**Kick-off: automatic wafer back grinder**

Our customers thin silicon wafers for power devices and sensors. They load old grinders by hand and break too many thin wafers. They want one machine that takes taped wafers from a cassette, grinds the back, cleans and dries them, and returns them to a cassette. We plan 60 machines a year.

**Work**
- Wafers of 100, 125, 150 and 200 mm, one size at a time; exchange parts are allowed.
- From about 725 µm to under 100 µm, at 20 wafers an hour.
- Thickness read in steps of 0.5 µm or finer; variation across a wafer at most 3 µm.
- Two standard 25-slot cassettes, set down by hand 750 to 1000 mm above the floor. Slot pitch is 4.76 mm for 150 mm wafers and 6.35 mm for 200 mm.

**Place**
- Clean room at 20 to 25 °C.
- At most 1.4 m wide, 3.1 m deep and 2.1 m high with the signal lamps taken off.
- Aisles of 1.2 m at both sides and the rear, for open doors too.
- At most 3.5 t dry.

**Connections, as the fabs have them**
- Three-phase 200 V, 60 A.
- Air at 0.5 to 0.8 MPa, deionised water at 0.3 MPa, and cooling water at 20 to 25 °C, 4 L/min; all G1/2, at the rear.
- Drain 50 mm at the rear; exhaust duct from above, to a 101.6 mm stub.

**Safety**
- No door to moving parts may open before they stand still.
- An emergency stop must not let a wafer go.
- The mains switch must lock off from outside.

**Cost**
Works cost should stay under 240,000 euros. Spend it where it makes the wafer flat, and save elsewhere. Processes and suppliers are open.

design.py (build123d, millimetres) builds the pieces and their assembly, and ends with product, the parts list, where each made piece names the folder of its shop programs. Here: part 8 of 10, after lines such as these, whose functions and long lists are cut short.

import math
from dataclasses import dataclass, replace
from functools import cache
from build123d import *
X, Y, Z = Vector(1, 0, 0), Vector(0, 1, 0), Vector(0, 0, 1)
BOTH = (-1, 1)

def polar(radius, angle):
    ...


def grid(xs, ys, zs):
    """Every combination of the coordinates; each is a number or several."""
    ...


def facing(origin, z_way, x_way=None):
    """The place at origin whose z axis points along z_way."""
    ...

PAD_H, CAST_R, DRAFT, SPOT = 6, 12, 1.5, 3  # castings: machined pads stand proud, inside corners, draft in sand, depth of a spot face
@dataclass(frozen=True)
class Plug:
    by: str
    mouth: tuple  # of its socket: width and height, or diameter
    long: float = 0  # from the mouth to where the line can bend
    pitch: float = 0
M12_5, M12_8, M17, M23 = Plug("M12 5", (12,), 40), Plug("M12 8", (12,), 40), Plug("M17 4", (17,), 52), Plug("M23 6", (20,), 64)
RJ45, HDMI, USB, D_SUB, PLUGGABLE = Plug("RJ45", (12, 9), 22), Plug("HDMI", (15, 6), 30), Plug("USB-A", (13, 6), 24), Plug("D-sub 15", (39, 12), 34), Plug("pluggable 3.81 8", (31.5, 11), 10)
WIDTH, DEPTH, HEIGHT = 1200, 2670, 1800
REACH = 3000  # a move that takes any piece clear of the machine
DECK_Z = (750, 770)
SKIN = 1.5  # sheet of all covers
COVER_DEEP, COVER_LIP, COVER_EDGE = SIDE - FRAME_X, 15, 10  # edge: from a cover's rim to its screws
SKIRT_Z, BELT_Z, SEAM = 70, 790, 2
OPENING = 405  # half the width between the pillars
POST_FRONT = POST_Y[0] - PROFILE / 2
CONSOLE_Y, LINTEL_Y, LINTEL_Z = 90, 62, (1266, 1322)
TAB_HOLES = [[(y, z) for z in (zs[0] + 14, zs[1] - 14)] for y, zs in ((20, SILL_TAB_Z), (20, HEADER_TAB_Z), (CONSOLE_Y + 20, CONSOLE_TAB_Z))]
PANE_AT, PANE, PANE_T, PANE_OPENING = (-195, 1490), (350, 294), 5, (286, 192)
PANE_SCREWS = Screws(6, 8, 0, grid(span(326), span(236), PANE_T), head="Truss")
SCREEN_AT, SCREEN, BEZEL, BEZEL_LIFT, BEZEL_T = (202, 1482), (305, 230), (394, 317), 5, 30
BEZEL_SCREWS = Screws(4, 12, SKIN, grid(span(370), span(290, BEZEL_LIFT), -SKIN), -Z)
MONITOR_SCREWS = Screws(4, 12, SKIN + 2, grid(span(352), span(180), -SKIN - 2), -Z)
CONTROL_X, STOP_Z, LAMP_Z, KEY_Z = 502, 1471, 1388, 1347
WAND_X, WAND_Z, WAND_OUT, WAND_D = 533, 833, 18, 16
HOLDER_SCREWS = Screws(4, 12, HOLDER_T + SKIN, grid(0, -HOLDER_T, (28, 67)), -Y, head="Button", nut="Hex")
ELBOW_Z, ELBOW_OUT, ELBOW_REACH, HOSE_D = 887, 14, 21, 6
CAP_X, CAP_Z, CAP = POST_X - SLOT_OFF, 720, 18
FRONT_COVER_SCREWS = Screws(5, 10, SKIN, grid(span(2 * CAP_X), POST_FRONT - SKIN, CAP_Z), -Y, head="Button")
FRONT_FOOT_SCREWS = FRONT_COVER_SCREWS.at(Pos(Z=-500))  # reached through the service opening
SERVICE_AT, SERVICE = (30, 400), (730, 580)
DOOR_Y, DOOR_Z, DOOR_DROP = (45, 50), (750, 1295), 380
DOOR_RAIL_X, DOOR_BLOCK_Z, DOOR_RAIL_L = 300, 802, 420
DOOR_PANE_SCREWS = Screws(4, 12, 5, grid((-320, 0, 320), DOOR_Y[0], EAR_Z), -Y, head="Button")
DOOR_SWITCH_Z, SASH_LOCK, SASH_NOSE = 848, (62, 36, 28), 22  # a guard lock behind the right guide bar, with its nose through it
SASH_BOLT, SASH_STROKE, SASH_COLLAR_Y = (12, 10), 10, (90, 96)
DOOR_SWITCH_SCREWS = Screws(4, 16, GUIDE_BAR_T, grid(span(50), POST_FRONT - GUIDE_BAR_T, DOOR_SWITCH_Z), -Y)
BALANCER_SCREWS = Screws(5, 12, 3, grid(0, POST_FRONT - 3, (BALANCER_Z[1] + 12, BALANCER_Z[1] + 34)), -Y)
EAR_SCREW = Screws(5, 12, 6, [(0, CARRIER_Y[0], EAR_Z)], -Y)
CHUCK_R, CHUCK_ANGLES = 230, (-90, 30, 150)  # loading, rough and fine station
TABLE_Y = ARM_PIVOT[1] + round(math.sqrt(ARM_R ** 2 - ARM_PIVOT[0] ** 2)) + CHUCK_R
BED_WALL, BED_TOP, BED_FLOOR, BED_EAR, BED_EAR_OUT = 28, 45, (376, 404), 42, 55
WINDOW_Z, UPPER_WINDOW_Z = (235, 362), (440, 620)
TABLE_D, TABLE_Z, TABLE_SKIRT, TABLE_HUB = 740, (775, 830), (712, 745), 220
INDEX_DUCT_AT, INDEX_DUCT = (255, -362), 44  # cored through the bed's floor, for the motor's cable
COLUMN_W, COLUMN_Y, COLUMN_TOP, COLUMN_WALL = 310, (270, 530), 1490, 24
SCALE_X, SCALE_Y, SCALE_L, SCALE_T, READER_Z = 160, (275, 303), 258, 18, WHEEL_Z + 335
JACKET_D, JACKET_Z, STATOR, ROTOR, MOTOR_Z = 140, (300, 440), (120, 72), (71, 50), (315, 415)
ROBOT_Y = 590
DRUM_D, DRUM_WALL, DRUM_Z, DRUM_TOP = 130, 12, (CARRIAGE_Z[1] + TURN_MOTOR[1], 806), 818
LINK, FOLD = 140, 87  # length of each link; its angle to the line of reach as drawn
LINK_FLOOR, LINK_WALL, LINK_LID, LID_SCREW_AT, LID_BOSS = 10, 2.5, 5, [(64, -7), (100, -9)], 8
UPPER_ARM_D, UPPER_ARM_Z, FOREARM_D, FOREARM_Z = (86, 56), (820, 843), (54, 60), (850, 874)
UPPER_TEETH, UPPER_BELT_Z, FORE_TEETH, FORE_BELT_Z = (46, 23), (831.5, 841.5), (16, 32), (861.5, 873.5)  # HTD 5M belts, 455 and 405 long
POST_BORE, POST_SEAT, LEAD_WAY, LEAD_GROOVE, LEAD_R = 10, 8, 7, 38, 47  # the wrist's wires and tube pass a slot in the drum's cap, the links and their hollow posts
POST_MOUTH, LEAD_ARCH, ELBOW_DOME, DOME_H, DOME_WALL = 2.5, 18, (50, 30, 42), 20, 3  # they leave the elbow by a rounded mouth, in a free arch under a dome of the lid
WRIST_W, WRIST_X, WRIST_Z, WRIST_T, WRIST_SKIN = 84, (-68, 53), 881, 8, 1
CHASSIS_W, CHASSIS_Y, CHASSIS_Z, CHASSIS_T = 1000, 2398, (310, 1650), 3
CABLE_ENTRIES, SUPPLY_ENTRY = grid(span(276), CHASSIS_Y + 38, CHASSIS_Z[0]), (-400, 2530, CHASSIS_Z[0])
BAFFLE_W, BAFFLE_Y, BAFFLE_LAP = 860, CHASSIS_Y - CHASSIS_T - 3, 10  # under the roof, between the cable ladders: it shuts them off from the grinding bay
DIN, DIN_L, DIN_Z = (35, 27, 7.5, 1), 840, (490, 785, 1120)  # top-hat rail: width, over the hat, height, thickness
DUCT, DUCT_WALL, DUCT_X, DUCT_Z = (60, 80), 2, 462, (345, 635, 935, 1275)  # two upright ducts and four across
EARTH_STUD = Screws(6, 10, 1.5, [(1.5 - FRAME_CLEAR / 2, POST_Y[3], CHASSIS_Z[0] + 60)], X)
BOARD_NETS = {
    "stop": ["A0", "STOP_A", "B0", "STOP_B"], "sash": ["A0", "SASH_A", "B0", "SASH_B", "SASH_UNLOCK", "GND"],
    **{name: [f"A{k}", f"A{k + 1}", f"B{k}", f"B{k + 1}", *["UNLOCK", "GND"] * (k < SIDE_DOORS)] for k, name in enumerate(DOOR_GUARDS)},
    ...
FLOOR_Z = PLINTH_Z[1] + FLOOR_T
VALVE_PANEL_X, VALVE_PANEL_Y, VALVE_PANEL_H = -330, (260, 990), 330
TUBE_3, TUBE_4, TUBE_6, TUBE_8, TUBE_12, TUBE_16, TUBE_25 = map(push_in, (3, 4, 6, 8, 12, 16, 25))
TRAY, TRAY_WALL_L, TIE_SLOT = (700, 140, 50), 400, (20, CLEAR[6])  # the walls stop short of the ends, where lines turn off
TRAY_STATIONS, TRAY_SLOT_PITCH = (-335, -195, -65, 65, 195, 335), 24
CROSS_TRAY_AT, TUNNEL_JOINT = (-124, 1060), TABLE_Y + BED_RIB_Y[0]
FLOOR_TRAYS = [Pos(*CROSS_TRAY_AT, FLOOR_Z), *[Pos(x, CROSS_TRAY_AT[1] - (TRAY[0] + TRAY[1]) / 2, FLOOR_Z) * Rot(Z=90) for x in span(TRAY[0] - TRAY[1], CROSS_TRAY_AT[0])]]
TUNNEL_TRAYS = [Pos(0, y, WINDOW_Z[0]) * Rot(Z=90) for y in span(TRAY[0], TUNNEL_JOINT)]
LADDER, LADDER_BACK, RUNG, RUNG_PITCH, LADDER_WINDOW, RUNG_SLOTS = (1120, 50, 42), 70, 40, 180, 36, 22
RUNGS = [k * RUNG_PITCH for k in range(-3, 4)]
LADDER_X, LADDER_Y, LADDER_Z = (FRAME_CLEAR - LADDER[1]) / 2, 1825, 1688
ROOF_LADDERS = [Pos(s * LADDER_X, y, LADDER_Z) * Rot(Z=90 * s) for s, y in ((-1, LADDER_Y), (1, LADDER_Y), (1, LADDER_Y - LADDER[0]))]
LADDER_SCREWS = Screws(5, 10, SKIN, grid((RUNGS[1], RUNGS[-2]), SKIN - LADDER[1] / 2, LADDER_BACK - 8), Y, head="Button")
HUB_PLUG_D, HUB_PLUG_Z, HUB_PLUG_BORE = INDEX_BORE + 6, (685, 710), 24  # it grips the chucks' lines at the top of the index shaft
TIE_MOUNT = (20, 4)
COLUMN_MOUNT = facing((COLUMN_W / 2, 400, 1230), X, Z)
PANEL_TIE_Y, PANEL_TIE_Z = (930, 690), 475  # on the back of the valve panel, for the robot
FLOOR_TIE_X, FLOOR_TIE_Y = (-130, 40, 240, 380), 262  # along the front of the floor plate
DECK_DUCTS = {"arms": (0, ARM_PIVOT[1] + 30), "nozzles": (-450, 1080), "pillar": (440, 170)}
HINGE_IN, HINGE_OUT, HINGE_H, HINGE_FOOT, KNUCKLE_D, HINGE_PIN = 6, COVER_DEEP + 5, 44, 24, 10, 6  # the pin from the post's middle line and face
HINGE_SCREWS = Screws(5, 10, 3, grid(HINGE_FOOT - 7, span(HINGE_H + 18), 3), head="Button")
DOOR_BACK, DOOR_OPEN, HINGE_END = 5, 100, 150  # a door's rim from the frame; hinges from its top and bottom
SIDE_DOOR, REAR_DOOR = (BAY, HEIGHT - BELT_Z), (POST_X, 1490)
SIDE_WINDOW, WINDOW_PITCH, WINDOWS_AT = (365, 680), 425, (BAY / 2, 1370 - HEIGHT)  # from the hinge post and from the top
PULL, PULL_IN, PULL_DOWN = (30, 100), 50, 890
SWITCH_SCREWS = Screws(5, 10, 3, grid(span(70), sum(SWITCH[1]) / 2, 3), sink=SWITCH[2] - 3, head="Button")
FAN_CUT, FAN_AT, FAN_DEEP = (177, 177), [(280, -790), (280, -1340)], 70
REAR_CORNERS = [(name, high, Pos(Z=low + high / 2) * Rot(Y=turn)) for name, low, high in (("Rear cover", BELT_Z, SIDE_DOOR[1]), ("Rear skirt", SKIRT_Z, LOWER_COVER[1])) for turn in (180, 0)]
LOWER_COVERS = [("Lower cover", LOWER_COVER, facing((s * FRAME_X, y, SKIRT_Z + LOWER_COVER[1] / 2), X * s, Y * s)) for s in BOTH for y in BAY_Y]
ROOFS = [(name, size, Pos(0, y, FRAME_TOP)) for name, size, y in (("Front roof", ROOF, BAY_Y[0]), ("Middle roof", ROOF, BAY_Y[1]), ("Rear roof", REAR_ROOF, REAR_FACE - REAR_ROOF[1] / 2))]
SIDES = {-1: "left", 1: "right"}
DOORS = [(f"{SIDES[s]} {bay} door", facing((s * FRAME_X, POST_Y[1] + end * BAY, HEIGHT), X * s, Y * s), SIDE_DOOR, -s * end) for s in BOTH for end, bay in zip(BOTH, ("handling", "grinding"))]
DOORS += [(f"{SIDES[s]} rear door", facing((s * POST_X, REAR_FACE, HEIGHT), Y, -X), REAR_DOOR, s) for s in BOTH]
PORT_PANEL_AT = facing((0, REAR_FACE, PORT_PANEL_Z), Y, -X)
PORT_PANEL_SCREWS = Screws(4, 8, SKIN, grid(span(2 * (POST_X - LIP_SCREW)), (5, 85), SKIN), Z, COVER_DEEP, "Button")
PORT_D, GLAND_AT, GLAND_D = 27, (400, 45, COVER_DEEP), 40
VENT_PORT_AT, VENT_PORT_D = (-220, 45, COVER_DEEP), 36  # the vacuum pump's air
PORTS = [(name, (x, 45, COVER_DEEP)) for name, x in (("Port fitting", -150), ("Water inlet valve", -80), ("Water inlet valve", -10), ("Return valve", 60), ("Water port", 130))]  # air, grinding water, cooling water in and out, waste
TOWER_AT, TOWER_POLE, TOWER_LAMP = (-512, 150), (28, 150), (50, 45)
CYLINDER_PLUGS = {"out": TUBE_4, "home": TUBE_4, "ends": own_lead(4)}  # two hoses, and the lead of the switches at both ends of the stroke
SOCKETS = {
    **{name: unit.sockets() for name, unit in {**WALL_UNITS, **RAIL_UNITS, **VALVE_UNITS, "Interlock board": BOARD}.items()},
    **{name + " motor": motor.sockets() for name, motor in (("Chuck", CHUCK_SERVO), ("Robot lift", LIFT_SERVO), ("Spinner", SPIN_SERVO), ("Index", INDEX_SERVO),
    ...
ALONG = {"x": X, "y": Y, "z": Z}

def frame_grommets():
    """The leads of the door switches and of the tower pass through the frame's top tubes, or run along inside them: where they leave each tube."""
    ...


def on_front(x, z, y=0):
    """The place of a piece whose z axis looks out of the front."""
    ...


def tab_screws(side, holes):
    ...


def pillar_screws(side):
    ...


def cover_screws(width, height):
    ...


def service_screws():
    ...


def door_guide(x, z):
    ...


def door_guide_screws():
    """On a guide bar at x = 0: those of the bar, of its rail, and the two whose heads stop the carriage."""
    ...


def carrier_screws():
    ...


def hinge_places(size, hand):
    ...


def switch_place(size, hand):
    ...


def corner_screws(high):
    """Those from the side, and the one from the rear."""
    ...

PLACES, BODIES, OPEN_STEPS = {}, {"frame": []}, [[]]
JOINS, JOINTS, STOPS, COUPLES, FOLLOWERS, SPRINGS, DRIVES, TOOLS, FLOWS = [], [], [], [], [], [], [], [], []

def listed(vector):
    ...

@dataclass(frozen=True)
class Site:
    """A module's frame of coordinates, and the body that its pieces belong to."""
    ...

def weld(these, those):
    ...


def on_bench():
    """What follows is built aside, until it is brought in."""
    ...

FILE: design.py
def fit_door_guides(site):
    door = site.joint("cassette door", "slide", (0, DOOR_Y[1], DOOR_BLOCK_Z), Z, (-DOOR_DROP, 0), holds_by=["Balancer tube-1", "Balancer rod-1"], after={"sash bolt": SASH_STROKE})
    bolt = site.joint("sash bolt", "slide", (DOOR_RAIL_X, POST_FRONT, DOOR_SWITCH_Z), Y, (0, SASH_STROKE))
    own, rail, stops = door_guide_screws()
    for s in BOTH:
        guide = site.moved(Pos(X=s * DOOR_RAIL_X))
        guide.fix("Guide bar", own, way=-Y)
        guide.put("Door rail", door_guide(0, DOOR_BLOCK_Z - DOOR_DROP / 2), -Y)
        guide.screw(rail)
        runner = door.put("Door runner", door_guide(s * DOOR_RAIL_X, DOOR_BLOCK_Z))
        STOPS.extend({"joint": door.body, "at": at, "between": [runner, stop]} for at, stop in zip((-DOOR_DROP, 0), guide.screw(stops)))
        post = site.moved(Pos(X=s * CAP_X))
        post.unit("Balancer tube", door, "Balancer rod", way=-Y)
        post.screw(BALANCER_SCREWS)
    lock = guide.unit("Sash switch", bolt, "Sash bolt", way=[Y * 100, X * 130, Z * REACH])
    guide.screw(DOOR_SWITCH_SCREWS)
    bolt.driven(lock, 5, 10, 100)
    STOPS.extend({"joint": bolt.body, "at": at, "between": lock} for at in (0, SASH_STROKE))
    door.fix("Door carrier", carrier_screws(), way=-Y)
    door.screw(EAR_SCREW.at(Pos(X=-CAP_X), Pos(X=CAP_X)))
    return door


def fit_controls(site):
    stop = site.moved(on_front(CONTROL_X, STOP_Z))
    stop.put("Stop guard")
    stop.put("Stop legend")
    stop.unit("Stop switch", stop.joint("stop button", "slide", limits=(-5, 0), holds_by=["Stop switch-1", "Stop button-1"]), "Stop button")
    key = site.moved(on_front(CONTROL_X, KEY_Z) * Rot(Z=45))
    key.unit("Key switch", key.joint("key", "hinge", limits=(-90, 0), holds_by=["Key switch-1", "Key barrel-1"]), "Key barrel")
    site.put("Switch nut", [on_front(CONTROL_X, z) for z in (STOP_Z, KEY_Z)], Y)
    site.unit("Power lamp", site, "Lamp lens", on_front(CONTROL_X, LAMP_Z), -Y)
    site.put("Lamp nut", on_front(CONTROL_X, LAMP_Z), Y)
    elbow = site.put("Wand elbow", on_front(CONTROL_X, ELBOW_Z), -Y)
    site.put("Elbow nut", on_front(CONTROL_X, ELBOW_Z), Y)
    holder = site.fix("Wand holder", HOLDER_SCREWS, Pos(WAND_X, 0, WAND_Z), -Y)
    wand = site.copy("Vacuum wand", Pos(WAND_X, -WAND_OUT, WAND_Z))
    site.step([wand, site.copy("Wand button", on_front(WAND_X, WAND_Z + 102, -WAND_OUT))], [Z * 80, Y * -REACH])
    tube = site.put("Coiled tube", in_place="threaded", join=(elbow, "press"))
    JOINS.extend([[wand, holder, "rests"], [tube, wand, "press"]])

def fit_front(site):
    door = fit_door_guides(site)
    on_bench()
    site.put("Right pillar")
    fit_controls(site)
    for name in ("Sill", "Header", "Console"):
        site.put(name, way=-X)
    site.put("Left pillar", way=-X)
    site.screw(*[tab_screws(s, sum(TAB_HOLES, [])) for s in BOTH])
    window = site.moved(on_front(*PANE_AT, CONSOLE_Y))
    window.put("Pane standoff", PANE_SCREWS.places(PANE_T + SKIN), -Z, 20, ("Console-1", "press"))
    window.fix("Console pane", PANE_SCREWS)
    site.fix("Screen bezel", BEZEL_SCREWS, on_front(*SCREEN_AT, CONSOLE_Y))
    site.fix("Touch screen", MONITOR_SCREWS, on_front(*SCREEN_AT, CONSOLE_Y), -Z)
    site.bring("front", -Y)
    site.screw(*[pillar_screws(s) for s in BOTH])
    for s in BOTH:  # acrylic foam tape
        site.put("Door track", Pos(s * OPENING, sum(DOOR_Y) / 2) * Rot(Z=90 - 90 * s), X * -s, 100, (SIDES[s].title() + " pillar-1", "glue"))
    pane = door.fix("Cassette door", DOOR_PANE_SCREWS, way=[Z * (BELT_Z - DOOR_Z[1] - 5), Y * -REACH])
    door.put("Door grip", Pos(0, DOOR_Y[0], DOOR_Z[1]), -Y, join=(pane, "glue"))
    on_bench()
    cover = site.put("Front cover")
    site.nuts(service_screws().at(on_front(*SERVICE_AT)), cover)
    site.bring("front cover", [Z * -10, Y * -REACH])
    site.screw(FRONT_COVER_SCREWS)
    for s in BOTH:
        site.screw(FRONT_FOOT_SCREWS.toward(X * s), side=X * -s * 300)
    site.put("Screw cap", [on_front(x, z) for x, _, z in FRONT_COVER_SCREWS.seats], -Y, 10, join=(cover, "snap"))
    site.fix("Service panel", service_screws(), on_front(*SERVICE_AT))


def fit_door(site, name, size, hand, switch):
    """site stands at the top of the hinge post's middle line, with z outward."""
    kind, hinges = "side" if size == SIDE_DOOR else "rear", hinge_places(size, hand)
    first = len(PLACES.get("Frame leaf", [])) + 1
    door = site.joint(name, "hinge", (hand * HINGE_IN, -size[1] / 2, HINGE_OUT), Y * -hand, (0, DOOR_OPEN), holds_by=[f"Frame leaf-{first}", f"Door leaf-{first}"])
    on_bench()
    sheet = door.put(f"{'Left' if hand > 0 else 'Right'}-hung {kind} door")
    door.put(f"{kind.title()} door seal", Pos(Y=-size[1] / 2) * Rot(Z=90 - 90 * hand), -Z, join=(sheet, "clamp"))
    weld([site.unit("Frame leaf", door, "Door leaf", place, X * -hand)[1] for place in hinges], [sheet])
    tongue = door.put("Lock tongue", switch_place(size, hand), -Z, join=(sheet, "weld"))
    door.put("Door pull", Pos(hand * (size[0] - PULL_IN), -PULL_DOWN, COVER_DEEP), join=(sheet, "snap"))
    if kind == "side":
        door.put("Side window", Pos(hand * WINDOWS_AT[0], WINDOWS_AT[1], COVER_DEEP - SKIN), -Z, join=(sheet, "glue"))  # foam tape
    else:
        x, y = FAN_AT[hand > 0]
        fan = door.put("Filter fan", Pos(hand * x, y, COVER_DEEP), join=(sheet, "snap"))
        mount = door.put("Tie mount", facing((hand * 90, y + 110, COVER_DEEP - SKIN), -Z), -Z, join=(sheet, "glue"))
    site.bring(name)
    site.screw(HINGE_SCREWS.at(*hinges), room=COVER_DEEP)
    STOPS.append({"joint": name, "at": 0, "between": [tongue, switch]})
    if kind == "rear":
        wire_fan(hand, fan, mount)


def fit_wiring(site):
    """Cables and hoses are laid while the frame is still open."""
    for place in ROOF_LADDERS:
        site.put("Cable ladder", place)
        site.screw(LADDER_SCREWS.at(place), side=Z * 100)
    for _, place, size, hand in DOORS:
        site.fix("Door switch", SWITCH_SCREWS, place * switch_place(size, hand))
    for tube, mouths in frame_grommets().items():
        for mouth in mouths:
            site.moved(mouth).put("Frame grommet", travel=20, join=(tube, "snap"))
    stud, = site.screw(EARTH_STUD, side=Y * 200)
    panel = site.moved(PORT_PANEL_AT)
    on_bench()
    panel.put("Port panel")
    for name, nut, at in (*[(name, "Port nut", at) for name, at in PORTS], ("Supply gland", "Gland nut", GLAND_AT), ("Vent port", "Vent nut", VENT_PORT_AT)):
        behind = name.endswith("valve")  # these have their nuts outside
        panel.put(name, Pos(at), -Z if behind else Z)
        panel.put(nut, Pos(at) * Pos(Z=(SKIN + 4) * behind), Z if behind else -Z)
    panel.bring("ports")
    panel.screw(PORT_PANEL_SCREWS)
    wire_supply(stud)
    pipe_utilities()
    wire_turntable()
    wire_handling()
    wire_sensors()
    wire_robot()
    for side in BOTH:
        wire_column(side)
        wire_roof(side)
    for number in range(1, len(DOORS) + 1):
        wire_door(number)
    wire_leak_guard()


def fit_covers(site):
    name, size, place = ROOFS[0]
    tower = site.moved(Pos(*TOWER_AT, HEIGHT))
    on_bench()
    site.put(name, place)
    tower.step([tower.copy("Tower pole"), *[tower.copy(colour + " lamp", Pos(Z=TOWER_POLE[1] + k * TOWER_LAMP[1])) for k, colour in enumerate(("Green", "Amber", "Red"))]])
    tower.put("Switch nut", way=-Z)
    site.bring("front roof")
    site.screw(cover_screws(*size).at(place))
    wire_tower()
    name, size, place = ROOFS[2]
    on_bench()
    site.put("Roof baffle", way=-Z, join=(site.put(name, place), "weld"))  # spot welds
    site.bring("rear roof")
    site.screw(cover_screws(*size).at(place))
    for name, size, place in (ROOFS[1], *LOWER_COVERS):
        site.fix(name, cover_screws(*size), place)
    for name, high, place in REAR_CORNERS:
        site.moved(place).put(name, way=X)
        site.moved(place).screw(*corner_screws(high))
    for number, (name, place, size, hand) in enumerate(DOORS, 1):
        fit_door(site.moved(place), name, size, hand, f"Door switch-{number}")


# ======== Cables and hoses. A line's route is a row of ends, holds, points and ducts; a number beside a duct is where along it the line comes or goes.
@dataclass(frozen=True)
class Lead:
    """A cable, a hose, or single wires that go together; the first cores carry the current."""
    kind: str
    d: float
    cores: str = ""
    amps: float = 0.05
    loaded: int = 2
    colours: str = "white brown green yellow grey pink blue red black violet grey-pink red-blue white-green brown-green white-yellow yellow-brown"  # DIN 47100

    def single(self):
        return "cable" not in self.kind and "hose" not in self.kind

    def sizes(self):
        return [self.d] * (len(self.cores.split()) if self.single() else 1)


PHASES = "brown black grey green-yellow white red blue pink"
SUPPLY_CABLE = Lead("4x16 cable", 20.3, "L1 L2 L3 PE", 50, 3, PHASES)
MAIN_WIRES, BRANCH_WIRES = [Lead(f"{size} mm2", d, "L1 L2 L3", amps, 3, PHASES) for size, d, amps in ((16, 7.3, 50), (4, 4.2, 17))]
MAIN_EARTH, BRANCH_EARTH = [Lead(wires.kind, wires.d, "PE", 0, colours="green-yellow") for wires in (MAIN_WIRES, BRANCH_WIRES)]
CONTROL_MAINS = Lead("2.5 mm2", 3.7, "L1 L2", 2.7, colours=PHASES)
DC_FEED, DC_WIRES = [Lead(f"{size} mm2", d, "+24V 0V", amps, colours="blue white") for size, d, amps in ((4, 4.2, 20), (1.5, 3, 6))]
COIL_WIRES, ENABLE_WIRES = [Lead("0.75 mm2", 2.3, cores, 0.3, colours="blue white violet violet") for cores in ("A1 A2 21 22", "+24V 0V")]
SPINDLE_CABLE = Lead("4x4 screened robot cable", 11.9, "U V W PE", 17, 3, PHASES)
STATOR_WIRES = replace(SPINDLE_CABLE, kind="2.5 mm2", d=3.7)
PUMP_CABLE = Lead("4x1.5 cable", 8, "U V W PE", 6.5, 3, PHASES)
SERVO_CABLE = Lead("4x0.5 screened robot cable", 6.2, "U V W PE", 2.8, 3, PHASES)
ENCODER_CABLE = Lead("6x0.25 twisted-pair screened robot cable", 5.4, "+5V 0V BRAKE+ BRAKE- DATA+ DATA-", 0.3, 4)
SERVO_LEADS = (("axis", "cable", SERVO_CABLE), ("encoder", "encoder", ENCODER_CABLE))  # socket of the drive, socket of the motor
STEPPER_CABLE = Lead("8x0.25 screened robot cable", 6.8, "A+ A- B+ B- +5V 0V DATA+ DATA-", 1.4, 4)
FEED_CABLE, BRUSH_CABLE = replace(STEPPER_CABLE, cores="A B C D E BRAKE+ BRAKE-", loaded=5), replace(STEPPER_CABLE, cores="U V W +5V 0V H1 H2 H3", loaded=3)
FLIP_CABLE = replace(STEPPER_CABLE, amps=0.8)
REACH_WIRES, FLIP_WIRES = replace(STEPPER_CABLE, kind="AWG24 PTFE", d=1), replace(FLIP_CABLE, kind="AWG26 PTFE", d=0.87)
SENSOR_CABLE, SWITCH_CABLE, PAIR_CABLE = Lead("3x0.14 cable", 3.5, colours="brown black blue"), Lead("4x0.14 cable", 3.9), Lead("2x0.25 cable", 4.2, amps=0.3)
THREE_WIRE, VALVE_CABLE = replace(SENSOR_CABLE, cores="+24V OUT 0V"), replace(PAIR_CABLE, cores="+24V 0V", amps=0.13)
BOARD_CABLE = Lead("2x0.5 cable", 5, amps=1.3)
RELAY_CABLE, SIGNAL_CABLE, LOCK_CABLE = Lead("14x0.14 cable", 6.1), Lead("16x0.14 cable", 6.4), Lead("6x0.14 cable", 4.5, amps=0.11, loaded=6)
DUMP_CABLE, ENDS_CABLE = replace(SWITCH_CABLE, cores="COIL1 COIL2 0V SPOOL", amps=0.1), replace(SWITCH_CABLE, kind="4x0.14 robot cable", cores="+24V OUT 0V HOME")
LINK_CABLE = Lead("5x0.34 cable", 5.6, "L+ P24 L- C/Q N24", 1, 5, "brown white blue black grey")  # IO-Link, class B
SCALE_CABLE, GAUGE_CABLE = Lead("8x0.14 screened robot cable", 5.4, "+5V 0V A+ A- B+ B- R+ R-", 0.1), Lead("4x0.08 screened cable", 3, "EX+ EX- S+ S-")
SCREEN_CABLE, PICTURE_CABLE, TOUCH_CABLE, BUS_CABLE = Lead("2x0.75 cable", 5.6, "+24V 0V", 1), Lead("HDMI cable", 6), Lead("USB cable", 4), Lead("Cat6 cable", 5)
HARNESSES, FILLED = [], {}
WIRE_BEND, SHORT_BEND, LINE_BEND, FREE_BEND = 2, 4, 6, 12  # radius in diameters: of single wires, of the board's jumpers and the suction hose, of other lines in a duct, and where a line hangs free


@dataclass(frozen=True)
class Duct:
    """A straight length of duct or tray: a point in the middle of its floor, its direction, and its open side."""
    copy: str
    at: tuple
    along: str
    up: str
    width: float

    def lane(self, d):
        """The next free place; lines lie side by side, and in layers."""
        FILLED[self] = FILLED.get(self, 0) + d
        layer, across = divmod(FILLED[self], self.width - 12)
        up, way = ALONG[self.up], ALONG[self.along]
        return Axis(Vector(self.at) + up.cross(way) * (max(across, d) + 6 - (d + self.width) / 2) + up * (4 + d / 2 + 8 * (layer % 7)), way)


@dataclass(frozen=True)
class Node:
    """An end, which has a plug, or a hold. A bundle that is tied lies on the face at this point, toward off."""
    name: str
    entry: dict
    at: Vector
    way: Vector
    plug: Plug = None
    off: Vector = None
    nets: list = None

    def ahead(self, length):
        return tuple(self.at + self.way * length)


CROSS_DUCTS = [Duct("Wire duct-1", (0, CHASSIS_Y + DUCT_WALL, z), "x", "y", DUCT[0]) for z in DUCT_Z]
UPRIGHT_DUCTS = {s: Duct("Wire duct-1", (s * DUCT_X, CHASSIS_Y + DUCT_WALL, 0), "z", "y", DUCT[0]) for s in BOTH}
LADDER_DUCTS = {s: Duct(f"Cable ladder-{3 + (s > 0)}", (s * LADDER_X, LADDER_Y, LADDER_Z + 28), "y", "z", LADDER[1]) for s in BOTH}
CROSS_TRAY, VALVE_TRAY, PUMP_TRAY, TUNNEL = [Duct(f"Floor tray-{n}", tuple((place * Pos(0, aside, SKIN)).position), along, "z", width)  # hoses keep clear of the loops that move
                                             for n, (place, along, aside, width) in enumerate(zip(FLOOR_TRAYS + TUNNEL_TRAYS, "xyyy", (-39, 0, 0, -46), (54, 116, 116, 52)), 1)]


def site_of(copy):
    name, number = copy.rsplit("-", 1)
    return Site(PLACES[name][int(number) - 1])


def on(copy, *points):
    """Points that are given in a copy's own coordinates."""
    return [tuple(site_of(copy).point(p)) for p in points]


def end(copy, name="cable", **more):
    """Plugs with screw or solder contacts go on after the cable is threaded."""
    socket = SOCKETS[copy.rsplit("-", 1)[0]][name]
    plug, mouth = socket.plug, site_of(copy).moved(facing(socket.at, socket.out))
    entry = {"on": copy, "by": plug.by, "at": mouth.point((0, 0, 0)), "out": mouth.way(Z), "row": mouth.way(X), **({"pitch": plug.pitch} if plug.pitch else {"keyed": "numbered sleeve"}), **more}
    if plug in (PLUGGABLE, D_SUB, M12_8):
        entry["fitted_in_place"] = True
    return Node(f"{copy} {name}", entry, Vector(entry["at"]), Vector(entry["out"]), plug)


def angled(node, way):
    return replace(node, entry={**node.entry, "exit": listed(way), "row": listed(way.cross(node.way))}, at=Vector(node.ahead(node.plug.long / 2)), way=way)


def board(name):
    entry = {"board": "Interlock board-1", "ref": f"J{list(BOARD_NETS).index(name) + 1}", "keyed": "numbered sleeve", "fitted_in_place": True}
    return replace(end(entry["board"], name), entry=entry, nets=[net for net in BOARD_NETS[name] if net])


def free_end(name, by, at, out, long=0, **more):
    return Node(name, {"by": by, "at": listed(at), "along" if by == "strip" else "out": listed(out), **more}, Vector(at), out, Plug(by, (), long))


def hold(word, copy, at, along, off=None, **more):
    """The place is given in the copy's own coordinates."""
    site = site_of(more.get("on", copy))
    at = site.point(at)
    return Node("hold at {:.0f} {:.0f} {:.0f}".format(*at), {word: copy, "along": site.way(along), **more}, Vector(at), Vector(site.way(along)), off=off and Vector(site.way(off)))


def tray_tie(number, station, bridge):
    """The bridges between a tray's slots count from -2 to 1."""
    return hold("tie", f"Floor tray-{number}", (TRAY_STATIONS[station], (bridge + 0.5) * TRAY_SLOT_PITCH, SKIN), X, Z)


def rung(number, index):
    """Rungs count upward or rearward; the left ladder under the roof lies the other way round."""
    return hold("tie", f"Cable ladder-{number}", (-RUNGS[index] if number == 3 else RUNGS[index], 0, SKIN), X, Z)


def mount_tie(copy, **more):
    return hold("tie", copy, (0, 0, TIE_MOUNT[1]), X, Z, **more)


def grommet(copy):
    return hold("by", copy, (0, 0, -1), Z)


def bow(tie, way, radius, angle):
    """A line rises from a tie in an arc, which yields to a slide."""
    return tie, *[tuple(tie.at + way * along + Z * (radius + up + 4)) for along, up in (polar(radius, a - 90) for a in range(15, angle + 1, 15))]


def hose(*route):
    d, = route[0].plug.mouth
    return "", Lead(f"PU hose {d}x{round(1.5 * d - 0.7) / 2:g}", d), *route


def cylinder_line(name, *route):
    """A hose of an air cylinder, or the lead of its end switches."""
    return hose(*route) if route[0].plug.by == "fitting" else (name, ENDS_CABLE, *route)


def corners(route, ends, d):
    """The corners of a line between two nodes, with a straight start at each."""
    steps, points = [step.lane(d) if isinstance(step, Duct) else step for step in route], []
    for before, step, after in zip(steps, steps[1:], steps[2:]):
        if isinstance(step, tuple):
            points.append(Vector(step))
        for other in (before, after) * isinstance(step, Axis):
            if isinstance(other, (int, float)):
                points.append(step.position + step.direction * (other - step.direction.dot(step.position)))
            elif isinstance(other, Node) and other.plug:
                points.append(other.at + other.way * other.way.dot(step.position - other.at))
            elif isinstance(other, Axis) and other is after:
                points.append(max((a.position + a.direction * a.direction.dot(b.position - a.position) for a, b in ((step, other), (other, step))), key=sum))
    points = [ends[0], *points, ends[1]]
    for node in (route[0], route[-1]):
        onward = points[1] - points[0]
        way = node.way if node.plug and node.plug.by != "strip" else node.way * math.copysign(1, node.way.dot(onward))
        if onward.get_angle(way) > 15:
            points.insert(1, points[0] + way * min(LINE_BEND * d, onward.length / 3))
        points.reverse()
    return points


def eased(points, radius):
    """The same line with its corners rounded, as far as the legs allow."""
    found = points[:1]
    for k, (a, b, c) in enumerate(zip(points, points[1:], points[2:])):
        half = math.radians((b - a).get_angle(c - b)) / 2
        reach = min(radius * math.tan(half), (b - a).length * (0.48 if k else 0.9), (c - b).length * (0.48 if c is not points[-1] else 0.9))
        start, stop = [b + (p - b).normalized() * reach for p in (a, c)]
        found += [start, b + ((start + stop) / 2 - b) / (1 + math.cos(half)), stop] if half > 0.15 else [b]
    return found + points[-1:]


def bundle(sizes):
    return sizes[0] if len(sizes) == 1 else 1.2 * math.hypot(*sizes)


def harness(name, *lines, after=None):
    """Laid at this step of the order. Each line is (name, lead, route...); lines between the same two holds are one bundle."""
    nodes, stretches, pins, wires, cables = {}, {}, {}, [], []
    for label, lead, *route in lines:
        stops = [k for k, step in enumerate(route) if isinstance(step, Node)]
        for k in stops:
            nodes.setdefault(route[k].name, (route[k], []))[1].extend(lead.sizes())
        for j, k in zip(stops, stops[1:]):
            stretches.setdefault(frozenset((route[j].name, route[k].name)), (route[j:k + 1], []))[1].extend(lead.sizes())
        a, b, cores = route[0].name, route[-1].name, []
        for k, (net, colour) in enumerate(zip(route[0].nets or [core if core == "PE" else f"{label} {core}" for core in lead.cores.split()], lead.colours.split())):
            cores.append([net, *[str(pins.setdefault(node, {}).setdefault(net, len(pins[node]) + 1)) for node in (a, b)], colour, lead.amps if k < lead.loaded else 0])
        if lead.single():
            wires += [[net, f"{a}.{i}", f"{b}.{j}", f"{lead.kind} {colour}", amps] for net, i, j, colour, amps in cores]
        else:
            cables.append({"kind": lead.kind, "d": lead.d, "from": a, "to": b, **({"cores": cores} if cores else {})})
    start = {key: node.at + (node.way * node.plug.long if node.plug else (node.off or Vector()) * 0.54 * bundle(sizes)) for key, (node, sizes) in nodes.items()}
    runs, rounded = [], lambda point: [round(v, 1) for v in point]
    for route, sizes in stretches.values():
        first, last = route[0], route[-1]
        points = corners(route, (start[first.name], start[last.name]), bundle(sizes))
        ducts = [step.copy for step in route if isinstance(step, Duct)]
        if len(route) == 2 and all(node.entry.get("tie", "").startswith(("Floor tray", "Cable ladder")) for node in route):
            ducts.append(last.entry["tie"])
        curve = eased(points, max(sizes) * (FREE_BEND if not ducts else WIRE_BEND if first.plug and len(sizes) > 1 else SHORT_BEND if first.nets and last.plug or first.plug == TUBE_25 else LINE_BEND))
        via = [first.name, math.ceil(1.005 * sum(map(math.dist, curve, curve[1:]))), *map(rounded, (points if ducts else curve)[1:-1]), last.name]
        runs.append({"via": via, "in": ducts[0]} if ducts else {"via": via, "cover": "spiral"} if len(sizes) > 2 and bundle(sizes) > 5 and not (first.plug or last.plug) else via)
    HARNESSES.append({"name": name, "after": after or OPEN_STEPS[-1][-1]["put"][-1], "runs": runs, "wires": wires, "cables": cables,
                      "ends": {key: node.entry for key, (node, _) in nodes.items() if node.plug},
                      "holds": {key: {**node.entry, "at": rounded(start[key])} for key, (node, _) in nodes.items() if not node.plug}})


def duct_at(node):
    """The duct that a socket on the chassis looks into."""
    return min(CROSS_DUCTS, key=lambda duct: abs(duct.at[2] - node.ahead(DUCT[1])[2]))


def across(a, b, side=-1):
    """From socket to socket on the chassis; power takes the left upright duct, signals the right."""
    return (a, duct_at(a), b) if duct_at(a) == duct_at(b) else (a, duct_at(a), UPRIGHT_DUCTS[side], duct_at(b), b)


def downward(node, side, bridge):
    """From a socket on the chassis to a tie at the rear of the tunnel."""
    tie = tray_tie(5, 3, bridge)
    return node, duct_at(node), UPRIGHT_DUCTS[side], CROSS_DUCTS[0], side * 190, (tie.at.X, CHASSIS_Y + 50, tie.at.Z + 16), tie


def upward(node, side, below=20):
    return node, duct_at(node), UPRIGHT_DUCTS[side], CHASSIS_Z[1] - below


def to_ladder(node, side):
    return *upward(node, side, 160), (side * (LADDER_X - 8), CHASSIS_Y + 70, LADDER_Z + 14), rung(3 + (side > 0), 6)


def over_bundle(side):
    """A single cable is tied once, and then lies on top of a ladder's bundle."""
    return (side * LADDER_X, CHASSIS_Y + 50, LADDER_Z + 6), rung(3 + (side > 0), 5), LADDER_Y + RUNGS[5] - 70, LADDER_DUCTS[side]


def wire_chassis():
    drives = ["Spindle inverter-1", "Servo drive-1", "Servo drive-2", "Spindle inverter-2"]
    chain = ["Computer-1", "Gauge amplifier-1", "Stepper drive-1", "Stepper drive-2", "Bus module-1", *drives]
    fused = {"steppers 1": "Stepper drive-1", "steppers 2": "Stepper drive-2", "gauges": "Gauge amplifier-1", "computer": "Computer-1", "module": "Bus module-1", "relay": "Safety relay-1"}
    zones = {"grinding": [(unit, "enable") for unit in ("Stepper drive-1", "Spindle inverter-1", "Servo drive-1", "Spindle inverter-2")],
             "handling": [("Stepper drive-2", "enable"), ("Stepper drive-1", "second"), ("Stepper drive-2", "second"), ("Servo drive-2", "enable")]}
    enables = [pair for zone, row in zones.items() for pair in zip([("Safety relay-1", zone), *[(unit, port + " out") for unit, port in row]], [(unit, port + " in") for unit, port in row])]
    links = [
        ("Contactor link", MAIN_WIRES, *across(end("Contactor-1", "upper"), end("Contactor-2", "upper"))),
        ("Busbar", MAIN_WIRES, *across(end("Contactor-2", "lower"), end("Breaker row-1", "busbar"))),
        ("Control mains", CONTROL_MAINS, *across(end("Control breaker-1", "load"), end("Power supply-1", "mains"))),
        *[(f"Branch {n}", BRANCH_WIRES, *across(end("Breaker row-1", f"branch {n}"), end(drive, "mains"))) for n, drive in enumerate(drives, 1)],
        *[(f"Earth {n}", BRANCH_EARTH, *across(end("Earth terminals-1", f"earth {n}"), end(unit, "earth"))) for n, unit in enumerate(["Breaker row-1", "Power supply-1", *drives], 1)],
        ("Fuse feed", DC_FEED, *across(end("Power supply-1", "output"), end("Terminal row-1", "feed"))),
        *[(f"Supply of {fuse}", DC_WIRES, *across(end("Terminal row-1", fuse), end(unit, "supply"))) for fuse, unit in fused.items()],
        ("Supply of board", BOARD_CABLE, *across(board("supply"), end("Terminal row-1", "board"))),
        ("Guards", RELAY_CABLE, *across(board("relay"), end("Safety relay-1", "inputs"))),
        ("Signals", SIGNAL_CABLE, *across(board("signals"), end("Bus module-1", "signals"))),
        *[(f"Coil {n}", COIL_WIRES, *across(end("Safety relay-1", f"coil {n}"), end(f"Contactor-{n}", "coil"))) for n in (1, 2)],
        *[(f"Enable {n}", ENABLE_WIRES, *across(end(*a), end(*b), 1)) for n, (a, b) in enumerate(enables, 1)],
        *[(f"Standstill {n}", ENABLE_WIRES, *across(end(drive, "standstill"), end("Safety relay-1", f"standstill {n}"), 1)) for n, drive in enumerate(drives, 1)],
        ("Pump start", ENABLE_WIRES, *across(end("Bus module-1", "pump"), end("Breaker row-1", "start"))),
        *[(f"Bus {n}", BUS_CABLE, *across(end(a, "bus out"), end(b, "bus in"), 1)) for n, (a, b) in enumerate(zip(chain, chain[1:]), 1)],
    ]
    for link in links:
        harness(link[0], link)


def wire_main_breaker():
    for name, lead, socket, unit, inlet in (("Mains", MAIN_WIRES, "load", "Contactor-1", "lower"), ("Control tap", CONTROL_MAINS, "tap", "Control breaker-1", "line"),
                                            ("Pump tap", replace(BRANCH_WIRES, amps=PUMP_CABLE.amps), "pump tap", "Breaker row-1", "starter")):
        harness(name, (name, lead, *across(end("Main breaker-1", socket), end(unit, inlet))))


def wire_stator(station, stator, cap, socket):
    round_shaft = on(stator, *[(*polar(sum(STATOR) / 4, angle), MOTOR_Z[1] + 11) for angle in range(90, -91, -45)])
    harness(station.title() + " stator", (station + " spindle", STATOR_WIRES, end(stator), *round_shaft, end(socket, "cups")), after=cap)


def wire_supply(stud):
    gland, line, earth = hold("by", "Supply gland-1", (0, 0, -11), Z), end("Main breaker-1", "line"), end("Earth terminals-1", "supply")
    front, (x, y, z) = CHASSIS_Y + DUCT[1] + 30, EARTH_STUD.places(EARTH_STUD.grip)[0].position
    strip = free_end("jacket", "strip", (gland.at.X, front, DIN_Z[0]), Z)
    harness("Supply",
            ("supply", SUPPLY_CABLE, free_end("wall", "open", gland.ahead(30), -Y), gland, (gland.at.X, front, gland.at.Z), strip),
            ("supply", MAIN_WIRES, strip, (line.at.X, front, line.at.Z + 30), line.ahead(32), line),
            ("supply", MAIN_EARTH, strip, strip.ahead(55), (earth.at.X, front, line.at.Z), earth.ahead(45), earth))
    frame, floor = end("Earth terminals-1", "frame"), CHASSIS_Z[0] + MAIN_EARTH.d / 2 + 0.5
    harness("Frame earth", ("", MAIN_EARTH, frame, frame.ahead(60), (frame.at.X, front, frame.at.Z - 60), (frame.at.X, front + 30, floor), (frame.at.X - 50, y, floor), (x + 8, y, floor),
                            free_end("stud", "ring M6", (x, y, z), -Z, 11, on=stud, row=listed(X))))


def wire_leak_guard():
    def down(socket, x):
        node = end("Safety relay-1", socket)
        return node, duct_at(node), UPRIGHT_DUCTS[1], CROSS_DUCTS[0], x

    leak, (x, y, _) = end("Leak sensor-1"), CABLE_ENTRIES[1]
    harness("Leak sensor", ("leak", THREE_WIRE, *down("leak", leak.at.X), leak.ahead(80), leak))
    for n in (1, 2):
        coil = end(f"Water inlet valve-{n}")
        harness(f"Inlet valve {n}", (f"inlet valve {n}", VALVE_CABLE, *down(f"inlet {n}", x), (x, y, coil.at.Z), coil.ahead(60), coil))


def valve(block_name, port):
    return end(block_name + " valve block-1", port)


def pipe_utilities():
    def from_port(copy):
        port = end(copy, "hose")
        return port, (0.8 * port.at.X, TUNNEL_JOINT + TRAY[0] + 15, WINDOW_Z[0] + 18), 2410, TUNNEL

    def arch(a, b, high):
        return hose(a, a.ahead(high), b.ahead(high), b)

    inlet, outlet, seal = [end("Vacuum pump-1", name) for name in ("inlet", "outlet", "seal")]
    from_pump, from_spinner, overflow, vent = [end("Separator-1", name) for name in SOCKETS["Separator"]]
    drain, vent_port = end("Bowl fitting-1", "hose"), end("Vent port-1", "hose")
    branch, receiver = end("Air service unit-1", "bearings"), end("Air receiver-1", "inlet")
    mains = [
        (*from_port("Port fitting-1"), CROSS_TRAY, VALVE_TRAY, end("Air service unit-1", "inlet")),  # air
        (*from_port("Water inlet valve-1"), CROSS_TRAY, VALVE_TRAY, valve("Water", "inlet")),  # grinding water
        (*from_port("Water inlet valve-2"), CROSS_TRAY, VALVE_TRAY, valve("Water", "cooling in")),
        (*from_port("Return valve-1"), CROSS_TRAY, VALVE_TRAY, valve("Water", "cooling out")),
        (*from_port("Water port-1"), 1075, overflow.ahead(130), overflow),  # waste water
        (outlet, outlet.ahead(100), from_pump),
        (drain, drain.ahead(100), (-270, 950, 630), (-140, 860, 570), (150, 860, 480), from_spinner.ahead(100), from_spinner),
        (vent, vent.ahead(130), (125, 830, 280), *grid(TRAY[1] / 2 + 14, (1050, 2400), WINDOW_Z[0] + 24), vent_port.ahead(90), vent_port),  # the pump's wet air, beside the tray to the fab's exhaust
    ]
    for n, route in enumerate(mains, 1):
        harness(f"Main hose {n}", hose(*route))
    harness("Clean air", hose(end("Air service unit-1", "outlet"), VALVE_TRAY, valve("Air", "inlet")))
    harness("Bearing air", hose(branch, branch.ahead(receiver.at.Z - branch.at.Z), receiver))
    harness("Release air", arch(valve("Air", "release"), valve("Vacuum", "release"), 35))
    harness("Flushing water", arch(valve("Water", "flush"), valve("Vacuum", "flush"), 45))
    harness("Suction", hose(valve("Vacuum", "pump"), VALVE_TRAY, CROSS_TRAY, PUMP_TRAY, inlet.at.Y, (85, inlet.at.Y, inlet.at.Z + 120), inlet.ahead(120), inlet))
    for way in CYLINDER_PLUGS:
        harness("Spinner " + way, cylinder_line("spinner lift", valve("Air", "spinner " + way), end("Lift slide-1", way)))
        for n in (1, 2):
            port = end(f"Lift slide-{n + 1}", way)
            harness(f"Arm {n} {way}", cylinder_line(f"arm {n} lift", valve("Air", f"arm {n} {way}"), VALVE_TRAY, CROSS_TRAY, port.at.X, port))
    harness("Seal water", hose(valve("Water", "seal"), VALVE_TRAY, CROSS_TRAY, PUMP_TRAY, 760, seal.ahead(70), seal))
    (x, y), rinse, dry = DECK_DUCTS["nozzles"], end("Spinner nozzle-1", "hose"), end("Spinner nozzle-2", "hose")
    harness("Rinsing water", hose(valve("Water", "rinse"), VALVE_TRAY, tray_tie(2, 5, 1), (x + 4, y, 185), (x + 4, y, DECK_Z[1] + 20), rinse.ahead(35), rinse))
    harness("Drying air", hose(valve("Air", "dry"), (x - 4, y, 620), (x - 4, y, DECK_Z[1] + 20), dry.ahead(35), dry))


def wire_turntable():
    """Cables and hoses twist in the hollow index shaft, 120 degrees each way on 0.43 m: 280 a metre, where the thickest cable bears 320."""
    plug, lines = hold("by", "Hub plug-1", (0, 0, sum(HUB_PLUG_Z) / 2), Z), []
    duct, foot = TABLE_Z[0] + PAD_H - 23, WINDOW_Z[0] + 15
    for n, angle in enumerate(CHUCK_ANGLES, 1):
        ray = lambda *points: [(x, TABLE_Y + y, z) for r, turn, z in points for x, y in [polar(r, angle + turn)]]
        for source, socket, lead in SERVO_LEADS:
            lines.append((f"chuck {n}", lead, *downward(end("Servo drive-1", f"{source} {n}"), -1, -1), tray_tie(4, 5, -1), (0, TABLE_Y + 10, foot), plug,
                          *ray((0, 60, duct + 5), (150, 60, duct)), end(f"Chuck motor-{n}", socket)))
        for zone, turn in (("disc", 64), ("ring", 60)):
            port = end(f"Chuck joint-{n}", zone)
            lines.append(hose(valve("Vacuum", f"{zone} {n}"), VALVE_TRAY, CROSS_TRAY, TUNNEL, 1200, tray_tie(4, 2, -1), (0, TABLE_Y - 10, foot), plug,
                              *ray((0, 60, duct - 5), (120, 60, duct - 5), (195, turn, duct - 5), (200, turn, port.at.Z + 30)), port.ahead(60), port))
    harness("Turntable", *lines)


def wire_handling():
    """The motors under the deck; those on air slides hang in loops."""
    def tunnel(node):
        return *downward(node, -1, 1), tray_tie(4, 5, 1), tray_tie(4, 2, 1)

    def servo(motor, drive, axis, way_to):
        """Both its cables."""
        return [(motor.lower(), lead, *tunnel(end(f"Servo drive-{drive}", f"{source} {axis}")), *way_to(node), node) for source, socket, lead in SERVO_LEADS for node in [end(motor + " motor-1", socket)]]

    def stepper(drive, axis, cable=STEPPER_CABLE):
        return cable, *tunnel(end(f"Stepper drive-{drive}", f"axis {axis}"))

    centring, pump = end("Geared stepper-1"), end("Vacuum pump-1")
    x, y, level = INDEX_DUCT_AT[0], TABLE_Y + INDEX_DUCT_AT[1], WINDOW_Z[0] + 70
    front, loop, fork = tray_tie(4, 0, 1), 175, Node("index duct", {"along": listed(Z)}, Vector(x, y, BED_FLOOR[1] + 20), Z)
    to_arms = (front, (-36, 1075, 235))
    to_panel = (front, (-40, 1070, 245), (VALVE_PANEL_X + 5, 1050, 200), (VALVE_PANEL_X + 12, 1030, PANEL_TIE_Z), panel_tie(0))
    harness("Handling motors",
            *servo("Index", 1, 4, lambda node: ((front.at.X, y, level), (x, y, level), fork, fork.ahead(45), node.ahead(48))),
            ("pump", PUMP_CABLE, *tunnel(end("Breaker row-1", "pump")), front, 900, PUMP_TRAY, pump.at.Y, pump.ahead(130), pump),
            *servo("Robot lift", 2, 1, lambda node: (front, (-15, 980, 240))),
            *servo("Turn", 2, 2, lambda node: (*to_panel, (-310, 780, PANEL_TIE_Z - 10), (-320, 560, 490), node.ahead(130))),
            *servo("Spinner", 2, 3, lambda node: (front, (-40, 1095, 225), *bow(tray_tie(1, 2, 1), -X, loop, 90), (node.at.X, 1090, node.at.Z))),
            ("centring", *stepper(1, 4), *to_arms, tray_tie(1, 4, 0), tray_tie(1, 5, 0), (centring.at.X, 1072, 185), (centring.at.X, 1030, 540), centring.ahead(90), centring),
            *[(f"arm {n}", *stepper(2, n), *to_arms, *bow(tray_tie(1, station, 0), way, loop, 150), angled(end(f"Arm motor-{n}"), way)) for n, station, way in ((1, 4, X), (2, 2, -X))],
            ("reach", *stepper(2, 3), *to_panel, robot_plug(1, "Robot")),
            ("flip", *stepper(2, 4, FLIP_CABLE), *to_panel, robot_plug(1, "Robot")))
    load, unload = [end(f"Arm motor-{n}", "vacuum") for n in (1, 2)]
    harness("Load arm vacuum", hose(valve("Vacuum", "arm 1"), VALVE_TRAY, CROSS_TRAY, -60, *bow(tray_tie(1, 4, -1), X, 110, 150), load.ahead(100), load))
    harness("Unload arm vacuum", hose(valve("Vacuum", "arm 2"), VALVE_TRAY, unload.at.Y, *bow(tray_tie(1, 2, -1), X, 110, 75), (-10, unload.at.Y, 370), unload.ahead(70), unload))
    source, port = valve("Vacuum", "spinner"), end("Spinner motor-1", "vacuum")
    harness("Spinner vacuum", hose(source, source.ahead(60), (-420, 800, 480), port.ahead(60), port))


def panel_tie(index):
    return hold("tie", "Valve panel-1", (VALVE_PANEL_X + CHASSIS_T, PANEL_TIE_Y[index], PANEL_TIE_Z), Y, X)


def robot_plug(side, other):
    return free_end("robot plug", "Micro-Fit 2x8", (VALVE_PANEL_X + 10, sum(PANEL_TIE_Y) / 2, PANEL_TIE_Z), Y * side, 8, on="Valve panel-1", row=listed(Z), fitted_in_place=True, mates=other + ".robot plug")

def wire_robot():
    """Fine wires and a tube hang in a loop under the carriage, twist in the turning motor, and pass the links and their hollow posts."""
    def inside(mount):
        return mount_tie(f"Tie mount-{mount}", after=f"Tie mount-{mount}")

    def link(mount, copy, zs, floor):
        level, groove = zs[0] + LINK_FLOOR, zs[0] + LINK_FLOOR - POST_SEAT + 3
        return inside(mount), *on(copy, (LINK - LEAD_GROOVE - 1, 0, level + 3), (LINK - 23, 0, groove), (LINK + 1, 0, groove), (LINK, 0, floor))

    breakout = Node("drum floor", {"along": listed(Z), "body": "robot turn"}, Vector(0, ROBOT_Y, DRUM_Z[0] + 10), Z)
    loop = (panel_tie(1), (VALVE_PANEL_X + 20, ROBOT_Y + 20, PANEL_TIE_Z), (-220, ROBOT_Y, 350), (0, ROBOT_Y, 350), breakout)
    arch = [(LEAD_ARCH + x, 0, FOREARM_Z[1] - 2 + z) for x, z in (polar(LEAD_ARCH, angle) for angle in range(180, 44, -15))]
    arm = (*loop, (-38, ROBOT_Y, 670), inside(3),
           *on("Upper arm-1", (*polar(LEAD_R, -55), DRUM_Z[1] - 50), (LEAD_R, 0, DRUM_Z[1] - 10), (LEAD_R - 1, 0, UPPER_ARM_Z[1] - 6)), *link(4, "Upper arm-1", UPPER_ARM_Z, FORE_BELT_Z[0]),
           *on("Forearm-1", *arch, (50, 0, FORE_BELT_Z[0] + 5)), *link(5, "Forearm-1", FOREARM_Z, WRIST_Z + 18), inside(6))
    plug, flip, port = robot_plug(-1, "Handling motors"), end("Flip motor-1"), end("Flip motor-1", "vacuum", after="Flip motor-1")
    source, back = valve("Vacuum", "hand"), on("Wrist body-1", (WRIST_X[0] + WRIST_T + 5, 0, WRIST_Z + WRIST_T + 2))
    harness("Robot",
            ("reach", REACH_WIRES, plug, *loop, end("Geared stepper-2", after="Geared stepper-2")),
            ("flip", FLIP_WIRES, plug, *arm, *back, flip.ahead(16), flip),
            hose(source, source.ahead(105), (VALVE_PANEL_X + 12, 750, 524), (VALVE_PANEL_X + 8, 740, PANEL_TIE_Z), *arm, *back, port.ahead(20), port))


def wire_sensors():
    def tunnel(node):
        return *downward(node, 1, -2), tray_tie(5, 1, -2)

    def signal(name, cable=SENSOR_CABLE):
        return name, cable, *tunnel(board(name))

    floor = [hold("tie", "Floor plate-1", (x, FLOOR_TIE_Y, FLOOR_Z), X, Z) for x in FLOOR_TIE_X]
    front, index, (x, y), (_, duct) = tray_tie(4, 0, -2), end("Index sensor-1"), DECK_DUCTS["pillar"], DECK_DUCTS["arms"]
    left, right, sash, wand = end("Cassette sensor-1"), end("Cassette sensor-2"), end("Sash switch-1"), end("Wand elbow-1", "hose")
    forward = (front, (60, 1080, 225), tray_tie(3, 4, 0), tray_tie(3, 1, 0), (144, FLOOR_TIE_Y, 182))
    to_pillar = (*forward[2:], *floor[2:], (x, FLOOR_TIE_Y, 182), (x, y, 600), (x, y, DECK_Z[1] + 25))
    harness("Handling sensors",
            (*signal("index"), (30, 1910, 290), (-85, 1890, 290), (-85, 1800, 260), (-190, 1730, 290), index.ahead(40), index),
            *[(*signal(f"arm {n}"), front, (s * 3, duct, 245), (s * 3, duct, DECK_Z[1] + 30), (s * 20, duct + 50, arm.at.Z), arm.ahead(25), arm) for n, s in ((1, 1), (2, -1)) for arm in [end(f"Arm sensor-{n}")]],
            *[(f"robot limit {n}", THREE_WIRE, *tunnel(end("Servo drive-2", f"limit {n}")), front, (30, 1000, 260), (30, 835, 280), limit.ahead(40), limit) for n in (1, 2) for limit in [end(f"Robot limit switch-{n}")]],
            (*signal("cassette 1"), *forward, floor[1], floor[0], left.ahead(652), left),
            (*signal("cassette 2"), *forward, right.ahead(300), right),
            (*signal("sash", LOCK_CABLE), *forward[:2], *to_pillar, (x - 40, y + 10, sash.at.Z), sash.ahead(64), sash),
            hose(valve("Vacuum", "wand"), VALVE_TRAY, CROSS_TRAY, 144, *to_pillar, wand.ahead(150), wand),
            (*signal("air"), front, (30, 1090, 245), -90, CROSS_TRAY, VALVE_TRAY, end("Air service unit-1", "switch")),
            ("dump valve", DUMP_CABLE, *tunnel(end("Safety relay-1", "dump")), front, (30, 1090, 245), -90, CROSS_TRAY, VALVE_TRAY, end("Air service unit-1", "dump")),
            *[(name.lower() + " valves", LINK_CABLE, *tunnel(end("Bus module-1", f"link {n}")), front, (30, 1090, 245), -90, CROSS_TRAY, VALVE_TRAY, valve(name, "link"))
              for n, name in enumerate(("Air", "Vacuum", "Water"), 1)])


def wire_column(side):
    """The scale's cable hangs in a loop beside the column; the limit switches' leave by its rear window."""
    n, station = (1, "Rough") if side > 0 else (2, "Fine")
    column, way_in, reader, motor = f"Column-{n}", grommet(f"Chassis grommet-{n}"), end(f"Scale reader-{n}"), end(f"Feed motor-{n}")
    ducts = lambda node: (node, duct_at(node), UPRIGHT_DUCTS[1], CROSS_DUCTS[3], way_in.ahead(55), way_in)
    (x, y, _), level, behind = COLUMN_MOUNT.position + X * 10, DUCT_Z[3], COLUMN_Y[1] + 32
    harness(station + " column",
            *[("", SENSOR_CABLE, *ducts(board(f"limit {k}")), end(f"Feed limit switch-{k}")) for k in (2 * n - 1, 2 * n)],
            (station + " scale", SCALE_CABLE, *ducts(end("Computer-1", f"scale {n}")), *on(column, (0, behind, level), (x + 15, behind, level), (x, y, level + 10)),
             mount_tie(f"Tie mount-{n}"), *on(column, (x + 5, y, 1080), (x + 5, SCALE_Y[0] - 12, 1080)), reader))
    harness(station + " feed", (station + " feed", FEED_CABLE, *upward(end("Stepper drive-1", f"axis {n}"), side), (side * (DUCT_X - 10), CHASSIS_Y + 30, motor.at.Z - 10), (side * (DUCT_X - 12), BAFFLE_Y - 60, motor.at.Z), motor.ahead(140), motor))
